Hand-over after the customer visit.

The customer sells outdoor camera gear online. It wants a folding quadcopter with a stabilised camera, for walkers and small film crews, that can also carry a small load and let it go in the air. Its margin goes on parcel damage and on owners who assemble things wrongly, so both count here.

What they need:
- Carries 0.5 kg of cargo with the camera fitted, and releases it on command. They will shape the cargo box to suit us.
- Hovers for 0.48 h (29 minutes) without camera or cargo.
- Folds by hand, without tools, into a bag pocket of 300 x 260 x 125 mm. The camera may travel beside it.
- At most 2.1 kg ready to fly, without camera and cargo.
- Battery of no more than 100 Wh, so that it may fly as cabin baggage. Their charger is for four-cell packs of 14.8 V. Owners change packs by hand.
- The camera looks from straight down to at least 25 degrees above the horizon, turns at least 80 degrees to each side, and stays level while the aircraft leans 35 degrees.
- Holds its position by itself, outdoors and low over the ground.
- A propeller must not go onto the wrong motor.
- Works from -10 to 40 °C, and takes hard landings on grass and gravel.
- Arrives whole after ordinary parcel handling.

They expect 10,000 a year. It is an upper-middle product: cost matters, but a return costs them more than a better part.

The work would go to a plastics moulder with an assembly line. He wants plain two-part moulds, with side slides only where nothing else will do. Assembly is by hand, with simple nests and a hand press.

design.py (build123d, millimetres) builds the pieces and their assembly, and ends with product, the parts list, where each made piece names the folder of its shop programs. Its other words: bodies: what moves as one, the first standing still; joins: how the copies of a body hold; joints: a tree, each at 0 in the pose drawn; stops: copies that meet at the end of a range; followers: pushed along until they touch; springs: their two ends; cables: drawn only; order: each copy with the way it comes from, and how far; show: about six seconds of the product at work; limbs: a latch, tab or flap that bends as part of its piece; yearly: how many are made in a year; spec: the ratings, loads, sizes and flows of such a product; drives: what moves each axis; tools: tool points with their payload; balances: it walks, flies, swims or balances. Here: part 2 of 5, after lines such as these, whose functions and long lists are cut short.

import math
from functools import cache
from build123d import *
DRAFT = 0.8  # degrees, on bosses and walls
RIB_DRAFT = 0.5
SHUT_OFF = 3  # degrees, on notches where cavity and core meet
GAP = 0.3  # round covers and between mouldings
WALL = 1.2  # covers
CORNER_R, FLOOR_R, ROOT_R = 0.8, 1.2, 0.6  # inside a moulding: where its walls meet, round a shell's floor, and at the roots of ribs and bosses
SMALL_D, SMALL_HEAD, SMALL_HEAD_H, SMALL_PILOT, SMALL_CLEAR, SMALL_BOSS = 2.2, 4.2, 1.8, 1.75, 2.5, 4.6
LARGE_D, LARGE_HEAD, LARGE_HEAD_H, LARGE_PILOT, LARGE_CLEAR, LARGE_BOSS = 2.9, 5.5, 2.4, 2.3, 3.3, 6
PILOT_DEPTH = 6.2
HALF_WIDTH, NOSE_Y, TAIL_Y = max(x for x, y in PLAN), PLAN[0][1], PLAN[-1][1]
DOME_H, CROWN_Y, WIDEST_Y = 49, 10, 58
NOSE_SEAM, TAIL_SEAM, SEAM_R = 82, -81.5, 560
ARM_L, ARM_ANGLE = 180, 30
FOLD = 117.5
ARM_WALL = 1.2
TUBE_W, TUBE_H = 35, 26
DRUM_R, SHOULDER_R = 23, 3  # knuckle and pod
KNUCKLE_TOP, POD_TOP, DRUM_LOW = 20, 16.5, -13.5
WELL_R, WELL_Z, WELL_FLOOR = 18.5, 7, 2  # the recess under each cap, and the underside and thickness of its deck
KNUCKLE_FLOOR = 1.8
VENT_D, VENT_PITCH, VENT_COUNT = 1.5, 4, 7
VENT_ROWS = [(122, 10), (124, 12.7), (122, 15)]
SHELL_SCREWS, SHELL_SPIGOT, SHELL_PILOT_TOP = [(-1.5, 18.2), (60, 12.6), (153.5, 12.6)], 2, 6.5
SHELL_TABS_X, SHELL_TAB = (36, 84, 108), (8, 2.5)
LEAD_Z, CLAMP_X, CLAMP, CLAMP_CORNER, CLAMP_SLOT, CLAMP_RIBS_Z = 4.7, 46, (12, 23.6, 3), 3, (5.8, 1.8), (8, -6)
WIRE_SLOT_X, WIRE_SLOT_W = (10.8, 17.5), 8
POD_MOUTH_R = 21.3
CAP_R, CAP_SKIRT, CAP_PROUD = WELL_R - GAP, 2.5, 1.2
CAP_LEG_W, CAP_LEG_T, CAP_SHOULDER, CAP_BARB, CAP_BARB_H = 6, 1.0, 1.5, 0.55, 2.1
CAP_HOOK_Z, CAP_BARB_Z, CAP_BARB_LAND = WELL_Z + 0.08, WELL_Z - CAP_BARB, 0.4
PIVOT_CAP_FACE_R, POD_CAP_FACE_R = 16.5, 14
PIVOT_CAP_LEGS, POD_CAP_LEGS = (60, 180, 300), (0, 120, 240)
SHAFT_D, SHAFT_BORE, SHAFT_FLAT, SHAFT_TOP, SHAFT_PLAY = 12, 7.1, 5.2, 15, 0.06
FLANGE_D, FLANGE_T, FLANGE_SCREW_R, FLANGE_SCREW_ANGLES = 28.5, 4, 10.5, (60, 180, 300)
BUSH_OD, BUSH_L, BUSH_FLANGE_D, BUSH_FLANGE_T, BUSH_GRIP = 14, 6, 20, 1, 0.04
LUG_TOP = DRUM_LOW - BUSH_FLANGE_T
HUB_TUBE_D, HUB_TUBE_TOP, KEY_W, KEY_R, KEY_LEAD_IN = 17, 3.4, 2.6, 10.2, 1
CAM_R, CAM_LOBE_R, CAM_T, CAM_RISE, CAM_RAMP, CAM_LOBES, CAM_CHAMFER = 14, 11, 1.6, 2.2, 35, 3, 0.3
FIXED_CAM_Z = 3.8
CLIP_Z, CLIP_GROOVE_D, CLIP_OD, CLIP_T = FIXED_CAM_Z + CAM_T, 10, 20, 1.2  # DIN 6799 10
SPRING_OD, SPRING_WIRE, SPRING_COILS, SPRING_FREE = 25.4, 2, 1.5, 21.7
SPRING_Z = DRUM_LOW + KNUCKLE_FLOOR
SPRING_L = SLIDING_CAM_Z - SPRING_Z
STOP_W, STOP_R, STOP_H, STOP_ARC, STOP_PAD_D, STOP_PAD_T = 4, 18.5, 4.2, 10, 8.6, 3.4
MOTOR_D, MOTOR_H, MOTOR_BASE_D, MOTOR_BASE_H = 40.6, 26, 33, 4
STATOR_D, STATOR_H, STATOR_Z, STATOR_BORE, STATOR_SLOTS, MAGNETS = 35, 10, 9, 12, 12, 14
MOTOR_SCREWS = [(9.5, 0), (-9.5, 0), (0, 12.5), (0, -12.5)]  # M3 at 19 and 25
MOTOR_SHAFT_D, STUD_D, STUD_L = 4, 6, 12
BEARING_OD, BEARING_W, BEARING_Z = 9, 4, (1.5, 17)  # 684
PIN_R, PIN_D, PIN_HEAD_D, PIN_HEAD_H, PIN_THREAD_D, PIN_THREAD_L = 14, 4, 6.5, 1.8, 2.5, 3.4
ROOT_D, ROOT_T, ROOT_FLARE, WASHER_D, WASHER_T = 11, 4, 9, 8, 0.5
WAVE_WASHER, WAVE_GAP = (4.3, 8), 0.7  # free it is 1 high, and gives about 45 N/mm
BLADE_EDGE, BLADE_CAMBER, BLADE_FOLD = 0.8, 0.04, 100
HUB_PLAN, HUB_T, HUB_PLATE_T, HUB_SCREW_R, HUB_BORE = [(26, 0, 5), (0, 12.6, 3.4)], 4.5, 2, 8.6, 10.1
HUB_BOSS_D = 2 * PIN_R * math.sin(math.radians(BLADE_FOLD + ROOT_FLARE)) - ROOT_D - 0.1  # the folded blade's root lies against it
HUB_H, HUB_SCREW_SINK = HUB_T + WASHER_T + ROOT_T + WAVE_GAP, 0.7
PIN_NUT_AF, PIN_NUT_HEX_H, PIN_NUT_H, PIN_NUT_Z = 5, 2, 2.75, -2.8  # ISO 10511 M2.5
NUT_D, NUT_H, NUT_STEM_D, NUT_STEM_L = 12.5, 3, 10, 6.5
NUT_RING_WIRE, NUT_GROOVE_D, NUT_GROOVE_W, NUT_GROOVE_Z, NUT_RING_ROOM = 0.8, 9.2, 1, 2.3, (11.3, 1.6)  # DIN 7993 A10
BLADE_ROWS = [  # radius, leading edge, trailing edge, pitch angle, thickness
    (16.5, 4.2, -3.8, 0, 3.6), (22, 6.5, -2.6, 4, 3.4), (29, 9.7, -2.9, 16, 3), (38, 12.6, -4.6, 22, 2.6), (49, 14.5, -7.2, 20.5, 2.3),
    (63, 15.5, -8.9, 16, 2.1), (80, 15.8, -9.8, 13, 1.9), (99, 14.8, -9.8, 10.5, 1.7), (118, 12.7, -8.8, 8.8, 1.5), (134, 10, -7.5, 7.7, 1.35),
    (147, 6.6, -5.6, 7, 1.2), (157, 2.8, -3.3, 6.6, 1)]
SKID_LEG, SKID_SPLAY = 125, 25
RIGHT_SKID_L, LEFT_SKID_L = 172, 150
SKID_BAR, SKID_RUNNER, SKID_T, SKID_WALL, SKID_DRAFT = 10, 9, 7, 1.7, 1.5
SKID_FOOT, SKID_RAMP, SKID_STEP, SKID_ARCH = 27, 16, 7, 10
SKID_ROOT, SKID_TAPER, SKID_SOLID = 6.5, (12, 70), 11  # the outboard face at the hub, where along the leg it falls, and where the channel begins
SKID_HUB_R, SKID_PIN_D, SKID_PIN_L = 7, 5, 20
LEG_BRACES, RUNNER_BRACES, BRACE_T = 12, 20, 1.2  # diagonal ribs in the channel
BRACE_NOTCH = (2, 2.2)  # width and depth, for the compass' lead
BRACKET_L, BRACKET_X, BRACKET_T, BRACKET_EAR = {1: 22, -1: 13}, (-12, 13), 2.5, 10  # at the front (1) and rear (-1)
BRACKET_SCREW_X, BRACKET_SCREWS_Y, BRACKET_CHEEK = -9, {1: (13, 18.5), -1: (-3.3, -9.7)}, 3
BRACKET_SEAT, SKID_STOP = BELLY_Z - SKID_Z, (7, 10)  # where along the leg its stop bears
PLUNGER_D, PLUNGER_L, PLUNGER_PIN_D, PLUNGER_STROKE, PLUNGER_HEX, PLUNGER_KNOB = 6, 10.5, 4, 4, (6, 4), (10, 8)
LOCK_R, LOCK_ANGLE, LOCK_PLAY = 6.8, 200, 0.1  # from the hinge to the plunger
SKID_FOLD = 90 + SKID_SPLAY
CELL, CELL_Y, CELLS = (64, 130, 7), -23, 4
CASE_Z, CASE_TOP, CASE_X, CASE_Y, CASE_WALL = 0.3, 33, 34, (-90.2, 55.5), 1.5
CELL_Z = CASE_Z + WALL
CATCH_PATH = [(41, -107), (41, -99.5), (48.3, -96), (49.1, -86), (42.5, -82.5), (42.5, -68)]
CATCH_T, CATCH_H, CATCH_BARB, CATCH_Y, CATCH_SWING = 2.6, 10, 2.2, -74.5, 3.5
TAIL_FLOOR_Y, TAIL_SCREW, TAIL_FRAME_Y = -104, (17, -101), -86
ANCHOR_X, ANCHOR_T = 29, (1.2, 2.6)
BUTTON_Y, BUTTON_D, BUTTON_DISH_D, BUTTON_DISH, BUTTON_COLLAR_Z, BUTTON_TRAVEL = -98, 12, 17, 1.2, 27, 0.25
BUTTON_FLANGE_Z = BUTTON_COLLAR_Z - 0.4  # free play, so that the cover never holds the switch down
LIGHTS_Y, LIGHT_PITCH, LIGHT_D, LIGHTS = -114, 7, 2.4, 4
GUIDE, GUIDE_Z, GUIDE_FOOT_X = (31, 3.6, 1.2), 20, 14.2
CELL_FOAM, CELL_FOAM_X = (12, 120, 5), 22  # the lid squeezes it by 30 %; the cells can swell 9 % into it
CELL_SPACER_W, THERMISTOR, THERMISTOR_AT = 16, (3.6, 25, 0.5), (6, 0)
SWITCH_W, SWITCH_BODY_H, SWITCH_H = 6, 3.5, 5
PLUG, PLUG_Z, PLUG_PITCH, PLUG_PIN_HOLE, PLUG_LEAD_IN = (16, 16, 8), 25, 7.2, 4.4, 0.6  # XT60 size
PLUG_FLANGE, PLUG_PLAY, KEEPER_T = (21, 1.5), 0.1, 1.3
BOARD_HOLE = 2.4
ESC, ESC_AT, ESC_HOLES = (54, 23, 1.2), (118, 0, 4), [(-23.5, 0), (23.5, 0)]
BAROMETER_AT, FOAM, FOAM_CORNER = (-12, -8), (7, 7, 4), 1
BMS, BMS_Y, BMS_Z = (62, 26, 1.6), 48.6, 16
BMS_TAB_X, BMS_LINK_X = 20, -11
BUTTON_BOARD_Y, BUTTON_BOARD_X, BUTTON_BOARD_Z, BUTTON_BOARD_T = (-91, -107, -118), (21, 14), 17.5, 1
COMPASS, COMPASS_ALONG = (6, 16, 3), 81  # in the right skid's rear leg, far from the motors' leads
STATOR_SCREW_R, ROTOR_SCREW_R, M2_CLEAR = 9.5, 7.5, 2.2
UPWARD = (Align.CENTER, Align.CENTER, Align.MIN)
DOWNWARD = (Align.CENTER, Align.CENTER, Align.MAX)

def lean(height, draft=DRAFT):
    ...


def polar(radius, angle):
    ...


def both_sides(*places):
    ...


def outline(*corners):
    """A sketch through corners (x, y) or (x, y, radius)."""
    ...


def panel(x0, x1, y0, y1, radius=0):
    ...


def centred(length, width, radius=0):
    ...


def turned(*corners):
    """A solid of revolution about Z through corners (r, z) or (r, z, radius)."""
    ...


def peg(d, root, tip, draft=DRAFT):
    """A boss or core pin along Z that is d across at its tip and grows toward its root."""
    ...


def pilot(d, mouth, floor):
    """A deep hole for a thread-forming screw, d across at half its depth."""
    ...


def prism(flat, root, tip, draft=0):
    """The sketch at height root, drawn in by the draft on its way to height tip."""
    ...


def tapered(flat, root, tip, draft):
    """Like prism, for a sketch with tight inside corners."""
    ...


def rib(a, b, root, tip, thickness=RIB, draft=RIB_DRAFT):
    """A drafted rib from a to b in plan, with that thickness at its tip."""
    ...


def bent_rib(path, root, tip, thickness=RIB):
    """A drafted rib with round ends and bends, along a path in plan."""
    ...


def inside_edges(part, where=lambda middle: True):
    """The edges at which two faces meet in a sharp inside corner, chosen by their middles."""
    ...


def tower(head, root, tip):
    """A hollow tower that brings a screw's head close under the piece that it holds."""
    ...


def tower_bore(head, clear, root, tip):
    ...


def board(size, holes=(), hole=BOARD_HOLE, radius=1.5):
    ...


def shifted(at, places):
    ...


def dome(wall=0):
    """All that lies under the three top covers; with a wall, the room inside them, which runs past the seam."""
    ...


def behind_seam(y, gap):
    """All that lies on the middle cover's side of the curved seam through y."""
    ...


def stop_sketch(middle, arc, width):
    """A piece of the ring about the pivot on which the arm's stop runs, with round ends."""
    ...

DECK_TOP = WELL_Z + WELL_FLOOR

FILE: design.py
ARM_BOSSES = [(x, side * y) for x, y in SHELL_SCREWS for side in (1, -1)]
ESC_POSTS = shifted(ESC_AT, ESC_HOLES)


def half_tube(wall, way):
    """The upper (1) or lower (-1) half of the oval tube, less a wall."""
    with BuildPart() as tube:
        with BuildSketch(Plane.YZ):
            Ellipse(TUBE_W / 2 - wall, TUBE_H / 2 - wall)
            Rectangle(TUBE_W, TUBE_H, align=(Align.CENTER, Align.MIN if way > 0 else Align.MAX), mode=Mode.INTERSECT)
        extrude(amount=ARM_L)
    return tube.part


def drum(end, wall=0, shoulder=SHOULDER_R):
    """A knuckle or pod from the seam to its upper or lower end, less a wall."""
    r, z = DRUM_R - wall, end - math.copysign(wall, end)
    return turned((0, 0), (r, 0), (r - lean(z), z, shoulder - wall), (0, z))


def well(top, wall=0):
    """The recess under a cap, with a wall round it."""
    floor = DECK_TOP - WELL_FLOOR * wall / ARM_WALL
    r = WELL_R + wall
    return turned((0, floor), (r - lean(top - floor), floor), (r + lean(1), top + 1), (0, top + 1))


def upper_room(wall):
    """The inside of the upper shell."""
    with BuildPart() as room:
        add(half_tube(wall, 1))
        for x, top in ((0, KNUCKLE_TOP), (ARM_L, POD_TOP)):
            with Locations((x, 0)):
                add(drum(top, wall))
                add(well(top, wall), mode=Mode.SUBTRACT)
    return room.part


def ring_sector(r0, r1, width):
    """A piece of a ring, so wide, on +x."""
    with BuildSketch() as flat:
        Circle(r1)
        Circle(r0, mode=Mode.SUBTRACT)
        Rectangle(r1 + 1, width, align=(Align.MIN, Align.CENTER), mode=Mode.INTERSECT)
    return flat.sketch


def clamp_ribs(root, tip):
    """A rib on each side of the leads' rubber clamp."""
    return [rib((CLAMP_X + x, -CLAMP[0] / 2), (CLAMP_X + x, CLAMP[0] / 2), root, tip, ARM_WALL) for x, _ in both_sides(((CLAMP[2] + ARM_WALL) / 2 + 0.05, 0))]


def make_upper_arm_shell():
    outside_wells = lambda at: min(math.hypot(at.X - x, at.Y) for x in (0, ARM_L)) > WELL_R + ARM_WALL
    with BuildPart() as bosses:
        with Locations(*ARM_BOSSES):
            add(peg(SMALL_BOSS, KNUCKLE_TOP, -SHELL_SPIGOT, RIB_DRAFT))
        for x, y in ARM_BOSSES[:2]:
            add(rib((x, y), (x, math.copysign(DRUM_R, y)), KNUCKLE_TOP, 0, SMALL_BOSS - 0.4))
        add(clamp_ribs(TUBE_H / 2, CLAMP_RIBS_Z[0]))
        with Locations(*ESC_POSTS):  # the speed controller hangs beside its motor, so that all leads are soldered in the open shell
            add(peg(SMALL_BOSS, TUBE_H / 2, ESC_AT[2]))
        add(upper_room(ARM_WALL / 2) + prism(panel(-DRUM_R, ARM_L, -DRUM_R, DRUM_R), 0, -SHELL_SPIGOT), mode=Mode.INTERSECT)
    with BuildPart() as shell:
        add(half_tube(0, 1))
        for x, top in ((0, KNUCKLE_TOP), (ARM_L, POD_TOP)):
            with Locations((x, 0)):
                add(drum(top))
                add(well(top), mode=Mode.SUBTRACT)
        fillet(inside_edges(shell.part, outside_wells), ROOT_R)
        add(upper_room(ARM_WALL), mode=Mode.SUBTRACT)
        add(bosses.part)
        add(peg(BUSH_FLANGE_D + 1.4, DECK_TOP - 0.3, WELL_Z + BUSH_L))
        with Locations(*[(x, y, -SHELL_SPIGOT) for x, y in ARM_BOSSES]):
            Cylinder(SMALL_PILOT / 2, SHELL_PILOT_TOP + SHELL_SPIGOT, align=UPWARD, mode=Mode.SUBTRACT)
        with Locations(*[(x, y, ESC_AT[2]) for x, y in ESC_POSTS]):
            Cylinder(SMALL_PILOT / 2, PILOT_DEPTH, align=UPWARD, mode=Mode.SUBTRACT)
        with Locations((0, 0, WELL_Z)):
            Cylinder(BUSH_FLANGE_D / 2 + 0.2, BUSH_FLANGE_T, align=UPWARD, mode=Mode.SUBTRACT)
            Cylinder(BUSH_OD / 2, BUSH_L, align=UPWARD, mode=Mode.SUBTRACT)
        with BuildSketch(Plane.XY.offset(WELL_Z)):
            add(panel(*WIRE_SLOT_X, -WIRE_SLOT_W / 2, WIRE_SLOT_W / 2, 1.5))
            with Locations(*[Location((x, 0), angle) for x, legs in ((0, PIVOT_CAP_LEGS), (ARM_L, POD_CAP_LEGS)) for angle in legs]):
                add(ring_sector(CAP_R - CAP_LEG_T - CAP_BARB - GAP, CAP_R + 0.1, CAP_LEG_W + 0.4))
            with Locations((ARM_L, 0)):
                Circle(BEARING_OD / 2)
                with Locations(*MOTOR_SCREWS):
                    Circle(LARGE_CLEAR / 2)
        extrude(amount=WELL_FLOOR, mode=Mode.SUBTRACT)
        with BuildSketch():
            with Locations(*[(x + k * VENT_PITCH, side * y) for x, y in VENT_ROWS for k in range(VENT_COUNT) for side in (1, -1)]):
                Circle(VENT_D / 2)
        extrude(amount=TUBE_H / 2, mode=Mode.SUBTRACT)
    return shell.part


def lower_room(wall):
    """The inside of the lower shell."""
    r, floor = DRUM_R - wall, DRUM_LOW + KNUCKLE_FLOOR * wall / ARM_WALL
    with BuildPart() as room:
        add(half_tube(wall, -1))
        add(turned((0, 0), (r, 0), (r - lean(floor), floor, 0.6), (0, floor)))
        with Locations((ARM_L, 0)):
            add(turned((0, 0), (r, 0), (r - lean(DRUM_LOW), DRUM_LOW + 2), (POD_MOUTH_R, DRUM_LOW + 1.2), (POD_MOUTH_R, DRUM_LOW), (0, DRUM_LOW)))
    return room.part


def lower_arm_bores():
    """The counterbores that the lower shell's mould forms from outside."""
    with BuildPart() as bores:
        with Locations(*ARM_BOSSES):
            add(tower_bore(SMALL_HEAD, SMALL_CLEAR, DRUM_LOW - 1, -SHELL_SPIGOT))
    return bores.part


def lower_bush_seat():
    return peg(BUSH_OD, DRUM_LOW - 1, DRUM_LOW + BUSH_L - BUSH_FLANGE_T + 0.2, 0)


def stop_slot():
    """Its ends lean as the stop's do."""
    overrun = math.degrees((GAP - 0.02) / STOP_R)
    return prism(stop_sketch(180, FOLD + STOP_ARC - 2 * overrun, STOP_W + 2 * GAP), LUG_TOP, LUG_TOP + STOP_H + 0.5, RIB_DRAFT)


def keyed_sketch(grow=0):
    """The knuckle's tube with its three keys."""
    with BuildSketch() as flat:
        Circle(HUB_TUBE_D / 2 + grow)
        with PolarLocations(0, CAM_LOBES, 180 / CAM_LOBES):
            Rectangle(KEY_R + grow, KEY_W + 2 * grow, align=(Align.MIN, Align.CENTER))
    return flat.sketch


def make_lower_arm_shell():
    keys_root, keys_top, tab_y, tab_l, tab_h = SPRING_Z - 0.3, HUB_TUBE_TOP - KEY_LEAD_IN, TUBE_W / 2 - ARM_WALL, *SHELL_TAB
    outside_clamp = lambda at: (CLAMP[2] + ARM_WALL) / 2 < abs(at.X - CLAMP_X) < CLAMP[2] + ARM_WALL
    with BuildPart() as inside:
        with Locations(*ARM_BOSSES):
            add(tower(SMALL_HEAD, DRUM_LOW, 0))
        for x in SHELL_TABS_X:
            for side in (1, -1):
                add(prism(panel(x - tab_l / 2, x + tab_l / 2, side * (tab_y - 1.8), side * (tab_y + 2)), DRUM_LOW, 0, RIB_DRAFT))
        add(clamp_ribs(DRUM_LOW, CLAMP_RIBS_Z[1]))
        for side in (1, -1):  # the yoke's stop strikes these at the ends of the slot
            add(prism(stop_sketch(180 + side * (FOLD / 2 + 13), 14, STOP_W + 3), DRUM_LOW, LUG_TOP + STOP_H + 0.2, RIB_DRAFT))
        add(lower_room(ARM_WALL / 2), mode=Mode.INTERSECT)
    with BuildPart() as shell:
        add(half_tube(0, -1))
        with Locations((0, 0), (ARM_L, 0)):
            add(drum(DRUM_LOW, shoulder=1))
        add(lower_room(ARM_WALL), mode=Mode.SUBTRACT)
        add(inside.part)
        for x in SHELL_TABS_X:  # these tabs stand inside the upper shell and keep the seam flush
            for side in (1, -1):
                add(prism(panel(x - tab_l / 2 + 0.5, x + tab_l / 2 - 0.5, side * (tab_y - 1.6), side * (tab_y - 0.45)), 0, tab_h))
        add(prism(keyed_sketch(lean(keys_top - keys_root, RIB_DRAFT)), keys_root, keys_top, RIB_DRAFT))
        add(prism(keyed_sketch(), keys_top, HUB_TUBE_TOP, 30))  # the sliding cam's lead-in
        add(peg(BUSH_OD - 0.4, HUB_TUBE_TOP, DRUM_LOW, RIB_DRAFT), mode=Mode.SUBTRACT)
        add(lower_bush_seat(), mode=Mode.SUBTRACT)
        add(lower_arm_bores(), mode=Mode.SUBTRACT)
        with Locations(*ARM_BOSSES):
            add(peg(SMALL_BOSS + 0.2, 0, -SHELL_SPIGOT), mode=Mode.SUBTRACT)
        add(stop_slot(), mode=Mode.SUBTRACT)
        fillet(inside_edges(shell.part, outside_clamp), ROOT_R)
    return shell.part


def cap_legs(top, legs, reach):
    """The outlines of a cap's legs, drawn out from its axis."""
    foot, half, shoulder = WELL_Z - CAP_BARB_H, CAP_LEG_W / 2, CAP_LEG_W / 2 + CAP_SHOULDER
    side = [(shoulder + lean(top - DECK_TOP, SHUT_OFF), top), (shoulder, DECK_TOP), (half, DECK_TOP), (half - lean(DECK_TOP - foot, SHUT_OFF), foot)]
    with BuildPart() as bars:
        for angle in legs:
            with BuildSketch(Plane.YZ.rotated((0, 0, angle))):
                add(outline(*side, *[(-y, z) for y, z in reversed(side)]))
            extrude(amount=reach)
    return bars.part


def cap(top, face_r, legs):
    """A cover that snaps into a well: each leg stands on the well's floor with its shoulders and hooks under it. The barbs slope, so that it can be prised off."""
    face, foot, inner = top + CAP_PROUD, WELL_Z - CAP_BARB_H, CAP_R - CAP_LEG_T
    with BuildPart() as kept:
        with Locations((0, 0, top - CAP_SKIRT)):
            Cylinder(DRUM_R, 2 * CAP_SKIRT, align=UPWARD)
        add(cap_legs(top, legs, DRUM_R))
    with BuildPart() as cover:
        tip, rise = CAP_R + 0.1 + CAP_BARB, lean(top - WELL_Z)
        add(turned((0, face), (face_r - 0.4, face), (face_r, face - 0.9), (CAP_R - rise, top - 0.1, 0.4), (CAP_R, CAP_HOOK_Z), (tip, CAP_BARB_Z), (tip, CAP_BARB_Z - CAP_BARB_LAND),
                   (CAP_R - 0.1, foot), (inner + lean(CAP_BARB_H), foot), (inner - rise, top - 1.2, CORNER_R), (face_r - 0.9, top - 0.8), (face_r - 1.4, face - WALL, CORNER_R),
                   (0, face - WALL)))
        add(kept.part, mode=Mode.INTERSECT)
    return cover.part


def make_pivot_cap():
    return cap(KNUCKLE_TOP, PIVOT_CAP_FACE_R, PIVOT_CAP_LEGS)


def make_pod_cap():
    return cap(POD_TOP, POD_CAP_FACE_R, POD_CAP_LEGS)


SHAFT_R, FLANGE_Z, CLIP_GROOVE_W = (SHAFT_D - SHAFT_PLAY) / 2, LUG_TOP - FLANGE_T, CLIP_T + 0.05
SHAFT_FLAT_Z, SHAFT_CHAMFER = FIXED_CAM_Z - 0.5, 0.5


def make_pivot_shaft():
    """Its flat, on +x, lies near the middle of the arm's swing. It is long enough to take both cams, and clock them, while the spring is still free."""
    bore, c = SHAFT_BORE / 2, SHAFT_CHAMFER
    with BuildPart() as shaft:
        add(turned((bore, FLANGE_Z + c), (bore + c, FLANGE_Z), (FLANGE_D / 2 - c, FLANGE_Z), (FLANGE_D / 2, FLANGE_Z + c), (FLANGE_D / 2, LUG_TOP),
                   (SHAFT_R, LUG_TOP), (SHAFT_R, CLIP_Z), (CLIP_GROOVE_D / 2, CLIP_Z), (CLIP_GROOVE_D / 2, CLIP_Z + CLIP_GROOVE_W), (SHAFT_R, CLIP_Z + CLIP_GROOVE_W),
                   (SHAFT_R, SHAFT_TOP - c), (SHAFT_R - c, SHAFT_TOP), (bore + c, SHAFT_TOP), (bore, SHAFT_TOP - c)))
        add(prism(panel(SHAFT_FLAT, SHAFT_D, -SHAFT_D, SHAFT_D), SHAFT_FLAT_Z, SHAFT_TOP), mode=Mode.SUBTRACT)
        with Locations(*[polar(FLANGE_SCREW_R, angle) for angle in FLANGE_SCREW_ANGLES]):
            Hole(2.5 / 2)  # M2.5
    return shaft.part


def make_pivot_bush():
    """As sold, a little over its seat's size. Its flange is shut in, so it can't work loose."""
    r, bore = (BUSH_OD + BUSH_GRIP) / 2, SHAFT_D / 2
    return turned((bore + 0.3, 0), (BUSH_FLANGE_D / 2, 0), (BUSH_FLANGE_D / 2, BUSH_FLANGE_T), (r, BUSH_FLANGE_T), (r, BUSH_L - 0.6), (r - 0.35, BUSH_L), (bore, BUSH_L), (bore, 0.3))


def cam_lobes():
    """Three lobes on z = 0 with flat ramps; at half their height, lobes and gaps are equally wide."""
    half, run = 90 / CAM_LOBES, CAM_RISE / 2 / math.tan(math.radians(CAM_RAMP))
    apex = -run / math.sin(math.radians(half))
    wedge = outline((apex, 0), *shifted((apex, 0), [polar(2 * CAM_R, -half), polar(2 * CAM_R, half)]))
    with BuildPart() as lobes:
        with PolarLocations(0, CAM_LOBES):
            add(prism(wedge, 0, CAM_RISE, 90 - CAM_RAMP))
        add(turned((CAM_LOBE_R, 0), (CAM_R, 0), (CAM_R, CAM_RISE), (CAM_LOBE_R, CAM_RISE)), mode=Mode.INTERSECT)
    return lobes.part


def sliding_cam_bore():
    return keyed_sketch(0.15)


def fixed_cam_bore():
    with BuildSketch() as flat:
        Circle(SHAFT_D / 2 + 0.02)
        add(panel(SHAFT_FLAT + 0.04, SHAFT_D, -SHAFT_D, SHAFT_D), mode=Mode.SUBTRACT)
    return flat.sketch


def face_cam(bore):
    with BuildPart() as cam:
        with BuildSketch():
            Circle(CAM_R)
            add(bore, mode=Mode.SUBTRACT)
        extrude(amount=-CAM_T)
        chamfer([edge for face in cam.faces().filter_by(Plane.XY) for edge in face.inner_wires()[0].edges()], CAM_CHAMFER)
        add(cam_lobes())
    return cam.part


def make_sliding_cam():
    return face_cam(sliding_cam_bore())


def make_fixed_cam():
    return face_cam(fixed_cam_bore())


def make_detent_spring():
    r = SPRING_OD / 2
    return turned((r - SPRING_WIRE, 0), (r, 0), (r, SPRING_L), (r - SPRING_WIRE, SPRING_L))


def make_pivot_clip():
    with BuildPart() as clip:
        with BuildSketch():
            Circle(CLIP_OD / 2)
            Circle(CLIP_GROOVE_D / 2, mode=Mode.SUBTRACT)
            Rectangle(CLIP_OD, 0.86 * CLIP_GROOVE_D, align=(Align.MIN, Align.CENTER), mode=Mode.SUBTRACT)
        extrude(amount=CLIP_T)
    return clip.part


def make_wire_sleeve():
    return washer(SHAFT_BORE - 0.8, SHAFT_BORE - 0.1, SHAFT_TOP - FLANGE_Z)


def make_lead_clamp():
    """The shells squeeze it between them, and its slot grips the three leads."""
    with BuildPart() as clamp:
        with BuildSketch():
            RectangleRounded(*CLAMP[:2], CLAMP_CORNER)
            with Locations((0, LEAD_Z)):
                SlotOverall(*CLAMP_SLOT, mode=Mode.SUBTRACT)
        extrude(amount=CLAMP[2])
    return clamp.part


def make_speed_controller():
    return board(ESC, ESC_HOLES)


# ---------------------------------------------------------------- rotor motor, hanging from its mounting face

def stator_sketch(bore, yoke_d, outer_d, slots, tooth):
    with BuildSketch() as flat:
        Circle(yoke_d / 2)
        with PolarLocations(0, slots):
            Rectangle(outer_d / 2 - 0.5, tooth, align=(Align.MIN, Align.CENTER))
            add(ring_sector(outer_d / 2 - 1.2, outer_d / 2, 0.78 * math.pi * outer_d / slots))
        Circle(bore / 2, mode=Mode.SUBTRACT)
    return flat.sketch


def make_motor_base():
    """Mounting plate, bearing tube and laminated stator."""
    seat, tube, end = BEARING_OD / 2, STATOR_BORE / 2, -BEARING_Z[1] - BEARING_W
    with BuildPart() as base:
        add(turned((seat, 0), (MOTOR_BASE_D / 2, 0), (MOTOR_BASE_D / 2, -MOTOR_BASE_H), (tube, -MOTOR_BASE_H), (tube, end), (seat, end), (seat, -BEARING_Z[1]),
                   (seat - 0.6, -BEARING_Z[1]), (seat - 0.6, -BEARING_Z[0] - BEARING_W), (seat, -BEARING_Z[0] - BEARING_W)))
        add(prism(stator_sketch(STATOR_BORE, STATOR_BORE + 6, STATOR_D, STATOR_SLOTS, 2.2), -STATOR_Z, -STATOR_Z - STATOR_H))
        with Locations(*[(x, y, 0) for x, y in MOTOR_SCREWS]):
            Cylinder(1.5, MOTOR_BASE_H, align=DOWNWARD, mode=Mode.SUBTRACT)  # M3
        with PolarLocations(MOTOR_BASE_D / 3, 4, 45):
            Cylinder(3, MOTOR_BASE_H, align=DOWNWARD, mode=Mode.SUBTRACT)
    return base.part


def make_motor_winding():
    """Twelve coils round the teeth, and the ring of wire that links them."""
    inner, outer, middle = STATOR_BORE / 2 + 3.3, STATOR_D / 2 - 1.9, -STATOR_Z - STATOR_H / 2
    with BuildPart() as coil:
        with BuildSketch(Plane.YZ.offset(inner)):
            with Locations((0, middle)):
                SlotOverall(STATOR_H + 5, 4.6, rotation=90)
                Rectangle(2.2, STATOR_H, mode=Mode.SUBTRACT)
        extrude(amount=outer - inner)
    with BuildPart() as winding:
        with PolarLocations(0, STATOR_SLOTS):
            add(coil.part)
        add(turned((inner - 1.5, 0.5 - STATOR_Z), (inner + 1, 0.5 - STATOR_Z), (inner + 1, 2 - STATOR_Z), (inner - 1.5, 2 - STATOR_Z)))
    return winding.part


def make_motor_bell():
    """Steel ring with its magnets, end plate, shaft with its retaining ring, and the M6 propeller stud."""
    r, shaft, plate, race = MOTOR_D / 2, MOTOR_SHAFT_D / 2, 3 - MOTOR_H, -BEARING_Z[1] - BEARING_W
    with BuildPart() as bell:
        add(turned((0, -0.4), (shaft, -0.4), (shaft, -0.9), (shaft + 0.7, -0.9), (shaft + 0.7, -BEARING_Z[0]), (shaft, -BEARING_Z[0]), (shaft, race), (shaft + 0.7, race),
                   (shaft + 0.7, plate), (r - 3, plate), (r - 0.9, plate + 2), (r - 0.9, 1.5 - STATOR_Z), (r, 1.5 - STATOR_Z), (r, plate + 1), (r - 4, -MOTOR_H),
                   (STUD_D / 2, -MOTOR_H), (STUD_D / 2, -MOTOR_H - STUD_L), (0, -MOTOR_H - STUD_L)))
        with BuildSketch(Plane.XY.offset(-STATOR_Z)):
            with PolarLocations(0, MAGNETS):
                add(ring_sector(STATOR_D / 2 + 0.3, r - 0.8, 6.4))
        extrude(amount=-STATOR_H)
        with Locations((0, 0, -MOTOR_H)):
            with PolarLocations(r - 7.5, 6):
                Cylinder(2.8, 3, align=UPWARD, mode=Mode.SUBTRACT)
            with Locations((0, HUB_SCREW_R), (0, -HUB_SCREW_R)):
                Cylinder(1, 3, align=UPWARD, mode=Mode.SUBTRACT)  # M2
    return bell.part


def make_bearing_inner():
    return turned((MOTOR_SHAFT_D / 2, 0), (2.8, 0), (2.8, BEARING_W), (MOTOR_SHAFT_D / 2, BEARING_W))


def make_bearing_outer():
    r = BEARING_OD / 2
    return turned((2.95, 0.3), (r - 0.6, 0.3), (r - 0.6, 0), (r, 0), (r, BEARING_W), (r - 0.6, BEARING_W), (r - 0.6, BEARING_W - 0.3), (2.95, BEARING_W - 0.3))


# ---------------------------------------------------------------- propeller, hanging from the bell's face

PIN_PLACES, HUB_SCREWS = both_sides((PIN_R, 0)), [(0, HUB_SCREW_R), (0, -HUB_SCREW_R)]
BLADE_Z = -HUB_T - WASHER_T - ROOT_T / 2
PIN_L = HUB_H + HUB_PLATE_T + PIN_NUT_Z


def hub_plan():
    return outline(*HUB_PLAN, *[(-x, -y, radius) for x, y, radius in HUB_PLAN])


def hexagon(across_flats):
    with BuildSketch() as flat:
        RegularPolygon(across_flats / 2, 6, major_radius=False, rotation=30)
    return flat.sketch


def nut_pockets():
    with BuildPart() as pockets:
        with Locations(*PIN_PLACES):
            add(prism(hexagon(PIN_NUT_AF + 0.25), 0, PIN_NUT_Z, DRAFT))
    return pockets.part


def make_propeller_hub():
    with BuildPart() as hub:
        add(prism(hub_plan(), 0, -HUB_T, DRAFT))
        add(peg(HUB_BOSS_D - 2 * lean(HUB_H - HUB_T, RIB_DRAFT), -HUB_T, -HUB_H, RIB_DRAFT))
        with Locations(*HUB_SCREWS):
            add(peg(SMALL_BOSS, -HUB_T, -HUB_H))
        add(peg(HUB_BORE, -HUB_H, -HUB_T, RIB_DRAFT), mode=Mode.SUBTRACT)  # the cap's stem centres the hub here
        add(peg(NUT_RING_ROOM[0], -HUB_H, NUT_RING_ROOM[1] - HUB_H), mode=Mode.SUBTRACT)
        Hole(STUD_D / 2 + 0.1)
        with Locations(*HUB_SCREWS):
            add(peg(M2_CLEAR - 0.1, -HUB_H, 0), mode=Mode.SUBTRACT)
        add(nut_pockets(), mode=Mode.SUBTRACT)
        with Locations(*PIN_PLACES):
            Hole(PIN_D / 2 + 0.1)
    return hub.part


def make_hub_plate():
    with BuildPart() as plate:
        with BuildSketch():
            add(hub_plan())
            for places, d in (([(0, 0)], NUT_STEM_D + 0.2), (HUB_SCREWS, M2_CLEAR), (PIN_PLACES, PIN_D + 0.2)):
                with Locations(*places):
                    Circle(d / 2, mode=Mode.SUBTRACT)
        extrude(amount=-HUB_PLATE_T)
        with Locations(*[(x, y, -HUB_PLATE_T) for x, y in HUB_SCREWS]):
            Cylinder(SMALL_BOSS / 2 - 0.1, HUB_SCREW_SINK, align=UPWARD, mode=Mode.SUBTRACT)
    return plate.part


def camber_line(row, hand, at):
    """The point of a blade section's mean line at a fraction of the chord behind the leading edge."""
    radius, lead, trail, pitch, thickness = row
    y = lead + (trail - lead) * at
    arch = 4 * BLADE_CAMBER * (lead - trail) * at * (1 - at) * min(1, pitch / 6)
    return Vector(radius - PIN_R, hand * y, (y - (lead + 2 * trail) / 3) * math.tan(math.radians(pitch)) + arch)


AEROFOIL = [(0, 0), (0.08, 0.55), (0.3, 1), (0.6, 0.72), (1, 0)]  # along the chord, thickness


def blade_section(row, hand):
    faces = [[camber_line(row, hand, at) + Vector(0, 0, way * (BLADE_EDGE + (row[4] - BLADE_EDGE) * thick) / 2) for at, thick in AEROFOIL] for way in (1, -1)]
    curves = [Edge.make_spline(points, parameters=[at ** 0.7 for at, thick in AEROFOIL]) for points in faces]
    return Wire([curves[0], Edge.make_line(faces[0][-1], faces[1][-1]), curves[1], Edge.make_line(faces[1][0], faces[0][0])])


def root_plan():
    """A round end whose flanks flare toward the blade; they are its stops."""
    apex, reach = -ROOT_D / 2 / math.sin(math.radians(ROOT_FLARE)), ROOT_D / 2 + 0.5
    half = (reach - apex) * math.tan(math.radians(ROOT_FLARE))
    return outline((apex, 0, ROOT_D / 2), (reach, -half, 1), (reach, half, 1))

def blade(hand):
    with BuildPart() as blade:
        for way in (1, -1):
            add(prism(root_plan(), 0, way * ROOT_T / 2, DRAFT))
        add(Solid.make_loft([blade_section(row, hand) for row in BLADE_ROWS]))
        Hole(PIN_D / 2 + 0.1)
    return blade.part


def make_anticlockwise_blade():
    return blade(1)


def make_clockwise_blade():
    return blade(-1)


PIN_SOCKET_AF, PIN_SOCKET_DEPTH, PIN_RELIEF_D, PIN_RELIEF_L = 2.5, 1.3, 1.9, 0.5


def make_blade_pin():
    """A shoulder screw, from the underside of its head. Its shank bears in plate and hub, and its shoulder is drawn tight on the lock nut; the wave washer sets the blade's friction."""
    with BuildPart() as pin:
        add(turned((0, -PIN_HEAD_H), (PIN_HEAD_D / 2, -PIN_HEAD_H, 0.5), (PIN_HEAD_D / 2, 0), (PIN_D / 2, 0), (PIN_D / 2, PIN_L),
                   (PIN_RELIEF_D / 2, PIN_L), (PIN_RELIEF_D / 2, PIN_L + PIN_RELIEF_L), (PIN_THREAD_D / 2, PIN_L + PIN_RELIEF_L),
                   (PIN_THREAD_D / 2, PIN_L + PIN_THREAD_L), (0, PIN_L + PIN_THREAD_L)))
        with BuildSketch(Plane.XY.offset(-PIN_HEAD_H)):
            RegularPolygon(PIN_SOCKET_AF / 2, 6, major_radius=False)
        extrude(amount=PIN_SOCKET_DEPTH, mode=Mode.SUBTRACT)
    return pin.part


def washer(bore, outer, thickness):
    return turned((bore / 2, 0), (outer / 2, 0), (outer / 2, thickness), (bore / 2, thickness))


def make_blade_washer():
    return washer(PIN_D + 0.2, WASHER_D, WASHER_T)


def make_wave_washer():
    """Drawn as the room that its wave fills as fitted, pressed down 0.3 by the blade's root"""
    return washer(*WAVE_WASHER, WAVE_GAP)


def make_blade_nut():
    r, bore = PIN_NUT_AF / 2, PIN_THREAD_D / 2
    with BuildPart() as nut:
        add(turned((bore, 0), (r, 0), (r + 0.4, 0.3), (r + 0.4, PIN_NUT_HEX_H - 0.3), (r, PIN_NUT_HEX_H), (r - 0.15, PIN_NUT_HEX_H), (r - 0.15, PIN_NUT_H - 0.35),
                   (r - 0.5, PIN_NUT_H), (bore, PIN_NUT_H)))
        add(prism(hexagon(PIN_NUT_AF), 0, PIN_NUT_H), mode=Mode.INTERSECT)
    return nut.part


def make_cap_ring():
    """An open ring of round wire, from the middle of its groove."""
    with BuildPart() as wire:
        with BuildSketch(Plane.XZ):
            with Locations(((NUT_GROOVE_D + NUT_RING_WIRE) / 2, 0)):
                Circle(NUT_RING_WIRE / 2)
        revolve(axis=Axis.Z, revolution_arc=337)
    return wire.part


def propeller_cap():
    """A sleeve nut with a knurled head, M6 right or left hand, so that running tightens it. A ring keeps it in its propeller, which thus fits only a motor of its own hand."""
    bore, stem, r, groove = STUD_D / 2, NUT_STEM_D / 2, NUT_D / 2, NUT_GROOVE_D / 2
    return turned((bore, -NUT_H), (r - 0.8, -NUT_H), (r, 0.8 - NUT_H), (r, 0), (stem, 0), (stem, NUT_GROOVE_Z), (groove, NUT_GROOVE_Z), (groove, NUT_GROOVE_Z + NUT_GROOVE_W),
                  (stem, NUT_GROOVE_Z + NUT_GROOVE_W), (stem, NUT_STEM_L - 0.4), (stem - 0.4, NUT_STEM_L), (bore, NUT_STEM_L))


def make_right_hand_cap():
    return propeller_cap()


def make_left_hand_cap():
    return propeller_cap()


# ---------------------------------------------------------------- skids: x along the hinge, the legs toward -y, the outboard face toward +z

def skid_plan(length, inset=0):
    """Two legs and a runner that rises from each foot to a shallow arch."""
    x, low, top = length / 2 - inset, inset - SKID_LEG, -SKID_SOLID if inset else 0
    inner, high = length / 2 - SKID_BAR + inset, SKID_RUNNER - SKID_LEG - inset
    runner = lambda y, back: [(length / 2 - SKID_FOOT + back, y, 12), (length / 2 - SKID_FOOT - SKID_RAMP + back, y + SKID_STEP, 12)]
    under = [(x, top), (x, low, 6 - inset), *runner(low, 0.2 * inset)]
    over = [*reversed(runner(high, 0.2 * (SKID_RUNNER - inset))), (inner, high, 2 + inset), (inner, top)]
    mirrored = lambda corners: [(-x, *rest) for x, *rest in reversed(corners)]
    return outline(*under, (0, low + SKID_ARCH, 200), *mirrored(under), *mirrored(over), (0, high + SKID_ARCH, 200), *over)


def skid_hub_cuts(length, end):
    """What a slide forms in one hub: the pin hole, the notch in which the plunger locks the leg down, and the hole in which it locks it folded."""
    bore, down = PLUNGER_PIN_D + LOCK_PLAY, LOCK_ANGLE - SKID_SPLAY
    with BuildPart() as cuts:
        with BuildSketch(Plane.YZ.offset(end * (length / 2 - SKID_BAR - 0.5))):
            Circle(SKID_PIN_D / 2 + 0.1)
            with Locations(Location(polar(LOCK_R + 1, 90 - down), 90 - down)):
                SlotCenterToCenter(2, bore)
            with Locations(polar(LOCK_R, 90 - down - SKID_FOLD)):
                Circle(bore / 2)
        extrude(amount=end * (SKID_BAR + 1))
    return cuts.part


def skid_depth(inset=0):
    """All that lies under the outboard face, which rises toward the hubs, where the legs are bent most."""
    root, foot = SKID_ROOT - inset, SKID_T / 2 - inset
    with BuildPart() as room:
        with BuildSketch(Plane.YZ):
            add(outline((1, -SKID_T), (1, root), (-SKID_TAPER[0], root), (-SKID_TAPER[1], foot), (-SKID_LEG - 1, foot), (-SKID_LEG - 1, -SKID_T)))
        extrude(amount=RIGHT_SKID_L, both=True)
    return room.part


def skid_braces(length):
    """The ends of the diagonal ribs, which run from wall to wall down each leg and along the runner."""
    half, leg_swing, runner_swing = length / 2, (SKID_BAR - SKID_WALL) / 2, (SKID_RUNNER - SKID_WALL) / 2
    leg_pitch, runner_pitch = (SKID_LEG - SKID_RUNNER - SKID_SOLID) / LEG_BRACES, (length - 2 * SKID_BAR) / RUNNER_BRACES
    path = [(half - SKID_BAR / 2 + leg_swing * (-1) ** k, -SKID_SOLID - k * leg_pitch) for k in range(LEG_BRACES + 1)]
    for k in range(RUNNER_BRACES // 2 + 1):
        x = half - SKID_BAR - k * runner_pitch
        ramp, arch = SKID_STEP * (half - SKID_FOOT - x) / SKID_RAMP, SKID_ARCH - (SKID_ARCH - SKID_STEP) * x / (half - SKID_FOOT - SKID_RAMP)
        path.append((x, SKID_RUNNER / 2 - SKID_LEG + max(0, min(ramp, arch)) - runner_swing * (-1) ** k))
    return list(zip(both_sides(*path), both_sides(*path[1:])))


def skid(length, compass=False):
    """A channel of tough nylon, open inboard, that springs in a hard landing. Its ribs brace it against twist, so that the locked front leg holds the rear one out."""
    rear_x = (SKID_BAR - length) / 2
    with BuildPart() as braces:
        for a, b in skid_braces(length):
            if not (compass and math.dist((rear_x, -COMPASS_ALONG), ((a[0] + b[0]) / 2, (a[1] + b[1]) / 2)) < COMPASS[1] / 2):  # the compass' seat stays free
                add(rib(a, b, SKID_ROOT, -SKID_T / 2, BRACE_T))
        if compass:
            add(rib((rear_x, 0), (rear_x, -COMPASS_ALONG), -SKID_T / 2, BRACE_NOTCH[1] - SKID_T / 2, BRACE_NOTCH[0], SHUT_OFF), mode=Mode.SUBTRACT)
    with BuildPart() as pocket:
        add(prism(skid_plan(length, SKID_WALL), -SKID_T / 2, SKID_ROOT, SKID_DRAFT))
        add(skid_depth(SKID_WALL), mode=Mode.INTERSECT)
        add(braces.part, mode=Mode.SUBTRACT)
    with BuildPart() as loop:
        for top in (SKID_ROOT, -SKID_T / 2):
            add(prism(skid_plan(length), 0, top, SKID_DRAFT))
        add(skid_depth(), mode=Mode.INTERSECT)
        add(pocket.part, mode=Mode.SUBTRACT)
        for end in (1, -1):
            with BuildSketch(Plane.YZ.offset(end * length / 2)):
                Circle(SKID_HUB_R)
            extrude(amount=-end * SKID_BAR)
            add(skid_hub_cuts(length, end), mode=Mode.SUBTRACT)
    return loop.part


def make_right_skid():
    return skid(RIGHT_SKID_L, compass=True)


def make_left_skid():
    return skid(LEFT_SKID_L)


LOCK_AT, BRACKET_UNDER = polar(LOCK_R, LOCK_ANGLE), BRACKET_SEAT - BRACKET_T


def bracket_hole(end, d=SKID_PIN_D - 0.04, at=(0, 0), length=BRACKET_EAR + 1):
    return Solid.make_cylinder(d / 2, length, Plane((at[0], -end * 0.5, at[1]), z_dir=(0, end, 0)))


def hanging(side_view, y0, y1):
    """A side view that hangs from the bracket's plate between two drafted faces."""
    with BuildPart() as block:
        with BuildSketch(Plane.XZ):
            add(side_view)
        extrude(amount=2 * BRACKET_EAR, both=True)
        add(prism(panel(-2 * BRACKET_EAR, 2 * BRACKET_EAR, y0, y1), BRACKET_UNDER, -BRACKET_EAR, RIB_DRAFT), mode=Mode.INTERSECT)
    return block.part


def ear_sketch(x, z, r):
    return outline((x - r, BRACKET_UNDER), (x + 0.2 - r, z - r, r - 0.5), (x + r - 0.2, z - r, r - 0.5), (x + r, BRACKET_UNDER))


def bracket_pocket(end):
    """It cores out the ears from the belly's side."""
    x0 = LOCK_AT[0] - 2 if end > 0 else -3
    return prism(panel(x0, 3, end * 2, end * (BRACKET_EAR - 2)), BRACKET_SEAT, BRACKET_UNDER - 0.3, DRAFT)


def bracket(end):
    """On the hinge's axis, +x outboard. The ear lies toward +y at the front (1) and -y at the rear (-1), the leg on the other side."""
    under, far, near, (inner, outer) = BRACKET_UNDER, end * BRACKET_L[end], -end * (SKID_BAR + GAP), BRACKET_X
    on_leg = lambda along: shifted(polar(SKID_ROOT + 0.03, SKID_SPLAY), [polar(along, SKID_SPLAY - 90)])[0]
    (x0, z0), (x1, z1) = [on_leg(along) for along in SKID_STOP]
    wall = outline((x0 - lean(under - z0), under), (x0, z0), (x1, z1), (outer - 0.2, z1), (outer, under))  # the leg bears on it in landing
    cheek = outline((0, under), (0, -SKID_PIN_D), (x1, z1), (x1 + 1, under))  # it ties that wall to the ear
    hub_room = math.sqrt((SKID_HUB_R + GAP) ** 2 - under ** 2)
    with BuildPart() as holder:
        add(prism(outline((inner, near, 1), (outer, near, 1), (outer, end * (BRACKET_CHEEK + 0.5), 1), (outer - 5, far, 1), (inner, far, 1)), BRACKET_SEAT, under))
        add(prism(panel(-hub_room, hub_room, near - end, 0), BRACKET_SEAT, under), mode=Mode.SUBTRACT)
        add(hanging(wall, near + end, end * BRACKET_CHEEK))
        add(hanging(cheek, 0, end * BRACKET_CHEEK))
        add(hanging(ear_sketch(0, 0, SKID_PIN_D), 0, end * BRACKET_EAR))
        add(prism(panel(inner + 0.5, inner + 3.5, near + end * 2, -end * 2), under, SKID_T / 2 + 0.05))  # the folded leg lies against this
        add(bracket_pocket(end), mode=Mode.SUBTRACT)
        add(bracket_hole(end), mode=Mode.SUBTRACT)
        with Locations(*[(BRACKET_SCREW_X, y, BRACKET_SEAT) for y in BRACKET_SCREWS_Y[end]]):
            Hole(SMALL_CLEAR / 2)
    return holder.part


def make_skid_bracket():
    return bracket(-1)


def make_detent_bracket():
    with BuildPart() as holder:
        add(bracket(1))
        add(hanging(ear_sketch(*LOCK_AT, PLUNGER_D / 2 + 2), 0, BRACKET_EAR))
        add(bracket_pocket(1), mode=Mode.SUBTRACT)
        add(bracket_hole(1), mode=Mode.SUBTRACT)
        add(bracket_hole(1, PLUNGER_D, LOCK_AT), mode=Mode.SUBTRACT)  # M6
    return holder.part


def make_skid_pin():
    """Three grooves along its outer half throw up ridges, 5.25 across as sold, which bite into the bracket; they are drawn pressed flat"""
    r, c = SKID_PIN_D / 2, 0.4
    with BuildPart() as pin:
        add(turned((0, 0), (r - c, 0), (r, c), (r, SKID_PIN_L - c), (r - c, SKID_PIN_L), (0, SKID_PIN_L)))
        with BuildSketch():
            with PolarLocations(r, 3):
                RegularPolygon(0.4, 4)
        extrude(amount=SKID_PIN_L / 2, mode=Mode.SUBTRACT)
    return pin.part


PLUNGER_BACK, PLUNGER_GUIDE, PLUNGER_STEM_D = -PLUNGER_L - PLUNGER_HEX[1], 3, 2.5


def make_plunger_body():
    """As sold: its nose on z = 0, toward +z."""
    r, bore, stem, floor, c = PLUNGER_D / 2, PLUNGER_PIN_D / 2 + 0.03, PLUNGER_STEM_D / 2 + 0.05, -PLUNGER_GUIDE - PLUNGER_STROKE, 0.4
    with BuildPart() as body:
        add(turned((bore, 0), (r - c, 0), (r, -c), (r, -PLUNGER_L), (stem, -PLUNGER_L), (stem, floor), (bore, floor)))
        add(prism(hexagon(PLUNGER_HEX[0]), -PLUNGER_L, PLUNGER_BACK))
        Hole(stem)
    return body.part


def make_plunger_pin():
    """The locking pin with its stem and knob."""
    r, stem, knob, end = PLUNGER_PIN_D / 2, PLUNGER_STEM_D / 2, PLUNGER_KNOB[0] / 2, PLUNGER_BACK - PLUNGER_KNOB[1]
    return turned((0, PLUNGER_STROKE), (r - 0.3, PLUNGER_STROKE), (r, PLUNGER_STROKE - 0.3), (r, -PLUNGER_GUIDE), (stem, -PLUNGER_GUIDE), (stem, PLUNGER_BACK),
                  (knob - 2, PLUNGER_BACK), (knob - 2, end + 4.5), (knob, end + 3), (knob, end, 1), (0, end))


# ---------------------------------------------------------------- battery, in the body's coordinates

TAIL_SCREWS = both_sides(TAIL_SCREW)
BUTTON_BOARD_TOP = BUTTON_BOARD_Z + BUTTON_BOARD_T
LIGHT_PLACES = [((k - (LIGHTS - 1) / 2) * LIGHT_PITCH, LIGHTS_Y) for k in range(LIGHTS)]
CATCH_ROOT_Y = TAIL_FLOOR_Y
FLANGE_Y = CASE_Y[1] - CASE_WALL - PLUG_PLAY - PLUG_FLANGE[1]
CELL_END_Y, CELL_TOP = CELL_Y + CELL[1] / 2, CELL_Z + CELLS * CELL[2]
CELL_SPACER = (CELL_SPACER_W, BMS[1] / 2, BMS_Y - BMS[2] - CELL_END_Y)


def case_plan(inset=0):
    return panel(inset - CASE_X, CASE_X - inset, CASE_Y[0] + inset, CASE_Y[1] - inset, 2.5 - inset)


def catch_plan():
    """A spring arm with a finger pad that shows in the tail cover, and a barb with a lead-in."""
    outer = CATCH_PATH[-1][0] + CATCH_T / 2
    with BuildSketch() as flat:
        with BuildLine():
            FilletPolyline(*CATCH_PATH, radius=2.8)
            offset(amount=CATCH_T / 2)
        make_face()
        add(outline((outer - 0.5, CATCH_Y), (outer + CATCH_BARB, CATCH_Y), (outer + CATCH_BARB, CATCH_Y + 1), (outer - 0.5, CATCH_PATH[-1][1])))
    return flat.sketch


def case_bores():
    with BuildPart() as bores:
        with Locations(*TAIL_SCREWS):
            add(tower_bore(SMALL_HEAD, SMALL_CLEAR, CASE_Z - 1, BUTTON_BOARD_Z))
    return bores.part


def make_battery_case():
    root_x, root_y, anchor_y = CATCH_PATH[0][0] + CATCH_T / 2 + 0.8, CATCH_PATH[0][1] - 2.2, TAIL_FLOOR_Y - 0.2 - ANCHOR_T[1] / 2
    keeper_y, keeper_x = FLANGE_Y - PLUG_PLAY - KEEPER_T / 2, PLUG_FLANGE[0] / 2 + CORNER_R + KEEPER_T / 2
    wing = [(ANCHOR_X, CASE_Y[0] + 1), (ANCHOR_X, anchor_y), (root_x, anchor_y), (root_x, root_y, 1), (CASE_X - 10, root_y - 7.8, 3)]
    with BuildPart() as catch:
        for side in (1, -1):
            plan = catch_plan() if side > 0 else mirror(catch_plan(), Plane.YZ, mode=Mode.PRIVATE)
            add(tapered(plan, CASE_Z, CASE_Z + CATCH_H, RIB_DRAFT))
    with BuildPart() as case:
        add(prism(case_plan(), CASE_Z, CASE_TOP, RIB_DRAFT))
        add(prism(case_plan(CASE_WALL - lean(CASE_TOP - CELL_Z, RIB_DRAFT) + 0.1), CASE_TOP, CELL_Z, RIB_DRAFT), mode=Mode.SUBTRACT)
        add(prism(outline(*wing, *[(-x, *rest) for x, *rest in reversed(wing)]), CASE_Z, CELL_Z))
        add(catch.part)
        for side in (1, -1):  # these walls anchor the catches' roots
            add(rib((side * ANCHOR_X, CASE_Y[0] + 0.6), (side * ANCHOR_X, anchor_y), CASE_Z, CASE_Z + CATCH_H, ANCHOR_T[0]))
            add(rib((side * (ANCHOR_X - 2), anchor_y), (side * CATCH_PATH[0][0], anchor_y), CASE_Z, CASE_Z + CATCH_H, ANCHOR_T[1]))
            add(rib((side * ANCHOR_X, TAIL_SCREW[1]), (side * TAIL_SCREW[0], TAIL_SCREW[1]), CELL_Z, CASE_Z + CATCH_H, ANCHOR_T[0]))
        with Locations(*TAIL_SCREWS):
            add(tower(SMALL_HEAD, CELL_Z, BUTTON_BOARD_Z))
        for side in (1, -1):  # the cells stop at the first rib, and the board stands between the other two
            for y, reach in ((CELL_END_Y + 1.3, 5), (BMS_Y - BMS[2] - 0.85, 2.6), (BMS_Y + 0.85, 2.6)):
                add(rib((side * (CASE_X - 0.8), y), (side * (CASE_X - CASE_WALL - reach), y), CELL_Z, CASE_TOP - 3, 0.9))
            keeper = [(PLUG[0] / 2 + GAP + KEEPER_T / 2, keeper_y), (keeper_x, keeper_y), (keeper_x, CASE_Y[1] - 1.3)]  # the plug's flange lies between these and the wall, so the board takes no push
            add(bent_rib([(side * x, y) for x, y in keeper], CELL_Z, PLUG_Z + PLUG[2] / 2, KEEPER_T))
        fillet(inside_edges(case.part, lambda at: at.Z < BUTTON_BOARD_Z and (abs(at.X) < CASE_X or at.Y < TAIL_FLOOR_Y + 1)), ROOT_R)
        for side in (1, -1):
            add(prism(panel(side * (CASE_X - 1), side * (CASE_X - 4), BMS_Y - BMS[2] - 0.5, BMS_Y + 0.5), CELL_Z, BMS_Z - BMS[1] / 2))
        add(case_bores(), mode=Mode.SUBTRACT)
        add(prism(panel(-PLUG[0] / 2 - GAP, PLUG[0] / 2 + GAP, CASE_Y[1] - 3, CASE_Y[1] + 1), CASE_TOP, PLUG_Z - PLUG[2] / 2 - 0.1, DRAFT), mode=Mode.SUBTRACT)
        add(prism(panel(BMS_LINK_X - 3, BMS_LINK_X + 3, CASE_Y[0] - 1, CASE_Y[0] + 3), CASE_TOP, CASE_TOP - 1.6), mode=Mode.SUBTRACT)
    return case.part


def make_battery_lid():
    with BuildPart() as lid:
        add(prism(case_plan(lean(CASE_TOP - CASE_Z, RIB_DRAFT)), 0, WALL))
        add(prism(panel(-PLUG[0] / 2, PLUG[0] / 2, CASE_Y[1] - CASE_WALL, CASE_Y[1] - GAP), 0, PLUG_Z + PLUG[2] / 2 + 0.1 - CASE_TOP, DRAFT))  # it shuts the plug's notch
        for x, y in both_sides((CASE_X - CASE_WALL - 0.45, CELL_Y)):  # these locate it for the ultrasonic weld
            add(rib((x, y - CELL[1] / 2 + 3), (x, y + CELL[1] / 2), 0, -1, 0.9))
        for x, y in both_sides((CASE_X - 8, BMS_Y - BMS[2] / 2)):  # these hold the board down
            add(prism(panel(x - 3, x + 3, y - 0.6, y + 0.6), 0, BMS_Z + BMS[1] / 2 + 0.1 - CASE_TOP, DRAFT))
    return lid.part


def button_bore():
    with BuildPart() as bore:
        with Locations((0, BUTTON_Y)):
            add(peg(BUTTON_D + GAP, BUTTON_COLLAR_Z - 1, DOME_H - 8))
            add(prism(panel(-1.05, 1.05, 0, BUTTON_D), BUTTON_COLLAR_Z - 1, BUTTON_COLLAR_Z + 3, DRAFT))
    return bore.part


def catch_notches():
    back, top = CATCH_PATH[1][1] - 1, CASE_Z + CATCH_H + 0.5
    with BuildPart() as notches:
        with BuildSketch(Plane.YZ):
            add(outline((back - lean(top, SHUT_OFF), 0), (back, top, 1.5), (TAIL_SEAM + 4, top), (TAIL_SEAM + 4, 0)))
        extrude(amount=HALF_WIDTH, both=True)
    return notches.part


def make_tail_cover():
    with BuildPart() as inside:
        with Locations((0, BUTTON_Y)):
            add(peg(BUTTON_DISH_D + 2 * WALL, DOME_H, BUTTON_COLLAR_Z))
        add(dome(WALL).moved(Pos(0, 0, -BUTTON_DISH)), mode=Mode.SUBTRACT)
        with Locations(*TAIL_SCREWS):
            add(peg(SMALL_BOSS, DOME_H, BUTTON_BOARD_TOP))
        with Locations((0, BUTTON_Y)):
            add(peg(BUTTON_D + 3, DOME_H, BUTTON_COLLAR_Z))
        with Locations(*both_sides((GUIDE_FOOT_X, LIGHTS_Y))):  # these hold the light guide on the board
            add(peg(2.4, DOME_H, GUIDE_Z + GUIDE[2]))
        for side in (1, -1):  # against a knock, these bear on the case's sides and on the catches' anchors
            for x, y, foot in ((CASE_X + 0.15, TAIL_FRAME_Y, CASE_Z + CATCH_H + 1), (CATCH_PATH[0][0] + CATCH_T / 2 + 0.5, TAIL_FLOOR_Y - 0.8, CELL_Z + 0.5)):
                add(rib((side * x, y), (side * HALF_WIDTH, y), DOME_H, foot))
        add(dome(WALL / 2), mode=Mode.INTERSECT)
    with BuildPart() as dish:
        with Locations((0, BUTTON_Y, BUTTON_COLLAR_Z)):
            Cylinder(BUTTON_DISH_D / 2, DOME_H, align=UPWARD)
        add(dome().moved(Pos(0, 0, -BUTTON_DISH)), mode=Mode.SUBTRACT)
    with BuildPart() as cover:
        add(dome())
        add(dome(WALL), mode=Mode.SUBTRACT)
        add(behind_seam(TAIL_SEAM, GAP / 2), mode=Mode.SUBTRACT)
        add(prism(panel(-2 * HALF_WIDTH, 2 * HALF_WIDTH, 2 * TAIL_Y, 0), -1, CASE_Z), mode=Mode.SUBTRACT)
        add(inside.part)
        fillet(inside_edges(cover.part), ROOT_R)
        add(dish.part, mode=Mode.SUBTRACT)
        add(button_bore(), mode=Mode.SUBTRACT)
        add(catch_notches(), mode=Mode.SUBTRACT)
        with Locations(*TAIL_SCREWS):
            add(pilot(SMALL_PILOT, BUTTON_BOARD_TOP, BUTTON_BOARD_TOP + PILOT_DEPTH + 1.5), mode=Mode.SUBTRACT)
        with Locations(*[(x, y, GUIDE_Z) for x, y in LIGHT_PLACES]):
            Cylinder(LIGHT_D / 2 + 0.15, DOME_H, align=UPWARD, mode=Mode.SUBTRACT)
    return cover.part


SWITCH_TOP = BUTTON_BOARD_TOP + SWITCH_H


def make_power_button():
    """A keyed cup whose face follows the tail cover; its flange lies under the cover's collar."""
    flange_z = BUTTON_FLANGE_Z - WALL
    with BuildPart() as hollow:
        with Locations((0, BUTTON_Y)):
            add(peg(BUTTON_D - 2.6, flange_z, DOME_H - 8, RIB_DRAFT))
            add(peg(2.8, DOME_H, flange_z), mode=Mode.SUBTRACT)
        add(dome().moved(Pos(0, 0, -1.5)), mode=Mode.INTERSECT)
    with BuildPart() as button:
        with Locations((0, BUTTON_Y)):
            add(peg(BUTTON_D - 0.2, flange_z, DOME_H - 8))
            add(peg(BUTTON_D + 2.6, flange_z, BUTTON_FLANGE_Z, 0))
            add(prism(panel(-0.75, 0.75, 0, BUTTON_D / 2 + 1.1), BUTTON_FLANGE_Z, BUTTON_COLLAR_Z + 2.2))
        add(dome(), mode=Mode.INTERSECT)
        add(hollow.part, mode=Mode.SUBTRACT)
        with Locations((0, BUTTON_Y)):
            add(peg(2.8 - 2 * lean(flange_z - SWITCH_TOP), flange_z, SWITCH_TOP))
    return button.part


def make_light_guide():
    with BuildPart() as guide:
        with Locations(*LIGHT_PLACES):
            add(peg(LIGHT_D - 0.2, GUIDE_Z, DOME_H - 18, RIB_DRAFT))
        add(dome(), mode=Mode.INTERSECT)
        with Locations((0, LIGHTS_Y)):
            add(prism(centred(*GUIDE[:2], 1), GUIDE_Z, GUIDE_Z + GUIDE[2]))
        with Locations(*both_sides((GUIDE_FOOT_X, LIGHTS_Y))):
            add(peg(2, GUIDE_Z, BUTTON_BOARD_TOP, 0))
    return guide.part


def button_board_corners():
    right = [(BUTTON_BOARD_X[0], BUTTON_BOARD_Y[0]), (BUTTON_BOARD_X[0], BUTTON_BOARD_Y[1]), (BUTTON_BOARD_X[1], BUTTON_BOARD_Y[2])]
    return [(x, y - BUTTON_Y) for x, y in right + [(-x, y) for x, y in reversed(right)]]


def make_button_board():
    """From the middle of its switch."""
    with BuildPart() as bare:
        with BuildSketch():
            add(outline(*button_board_corners()))
            with Locations(*shifted((0, -BUTTON_Y), TAIL_SCREWS)):
                Circle(BOARD_HOLE / 2, mode=Mode.SUBTRACT)
        extrude(amount=BUTTON_BOARD_T)
    return bare.part


def make_switch_body():
    with BuildPart() as body:
        Box(SWITCH_W, SWITCH_W, SWITCH_BODY_H, align=UPWARD)
        with GridLocations(7.2, 4.5, 2, 2):
            Box(1.8, 0.7, 0.3, align=UPWARD)
        with Locations((0, 0, SWITCH_BODY_H)):
            Cylinder(1.85, 0.8 + BUTTON_TRAVEL, align=DOWNWARD, mode=Mode.SUBTRACT)
    return body.part


def make_switch_button():
    return peg(3.5, SWITCH_BODY_H - 0.8, SWITCH_H, 0)


def make_cell():
    with BuildPart() as cell:
        Box(*CELL, align=UPWARD)
        fillet(cell.edges().filter_by(Axis.Y), 1.5)
    return cell.part


def make_cell_foam():
    return board(CELL_FOAM, radius=FOAM_CORNER)


def make_cell_spacer():
    return board(CELL_SPACER, radius=FOAM_CORNER)


def make_cell_thermistor():
    return board(THERMISTOR, radius=0.5)


def make_battery_board():
    return board(BMS, both_sides((PLUG_PITCH / 2, PLUG_Z - BMS_Z)), PLUG_PIN_HOLE, 1)


def plug_sketch(grow=0):
    """The XT60 section: two corners are cut off at minus, on the left, so that it goes in one way round only."""
    w, h = PLUG[0] / 2 + grow, PLUG[2] / 2 + grow
    return outline((w, h), (2.5 - w, h), (-w, h - 2.5), (-w, 2.5 - h), (2.5 - w, -h), (w, -h))
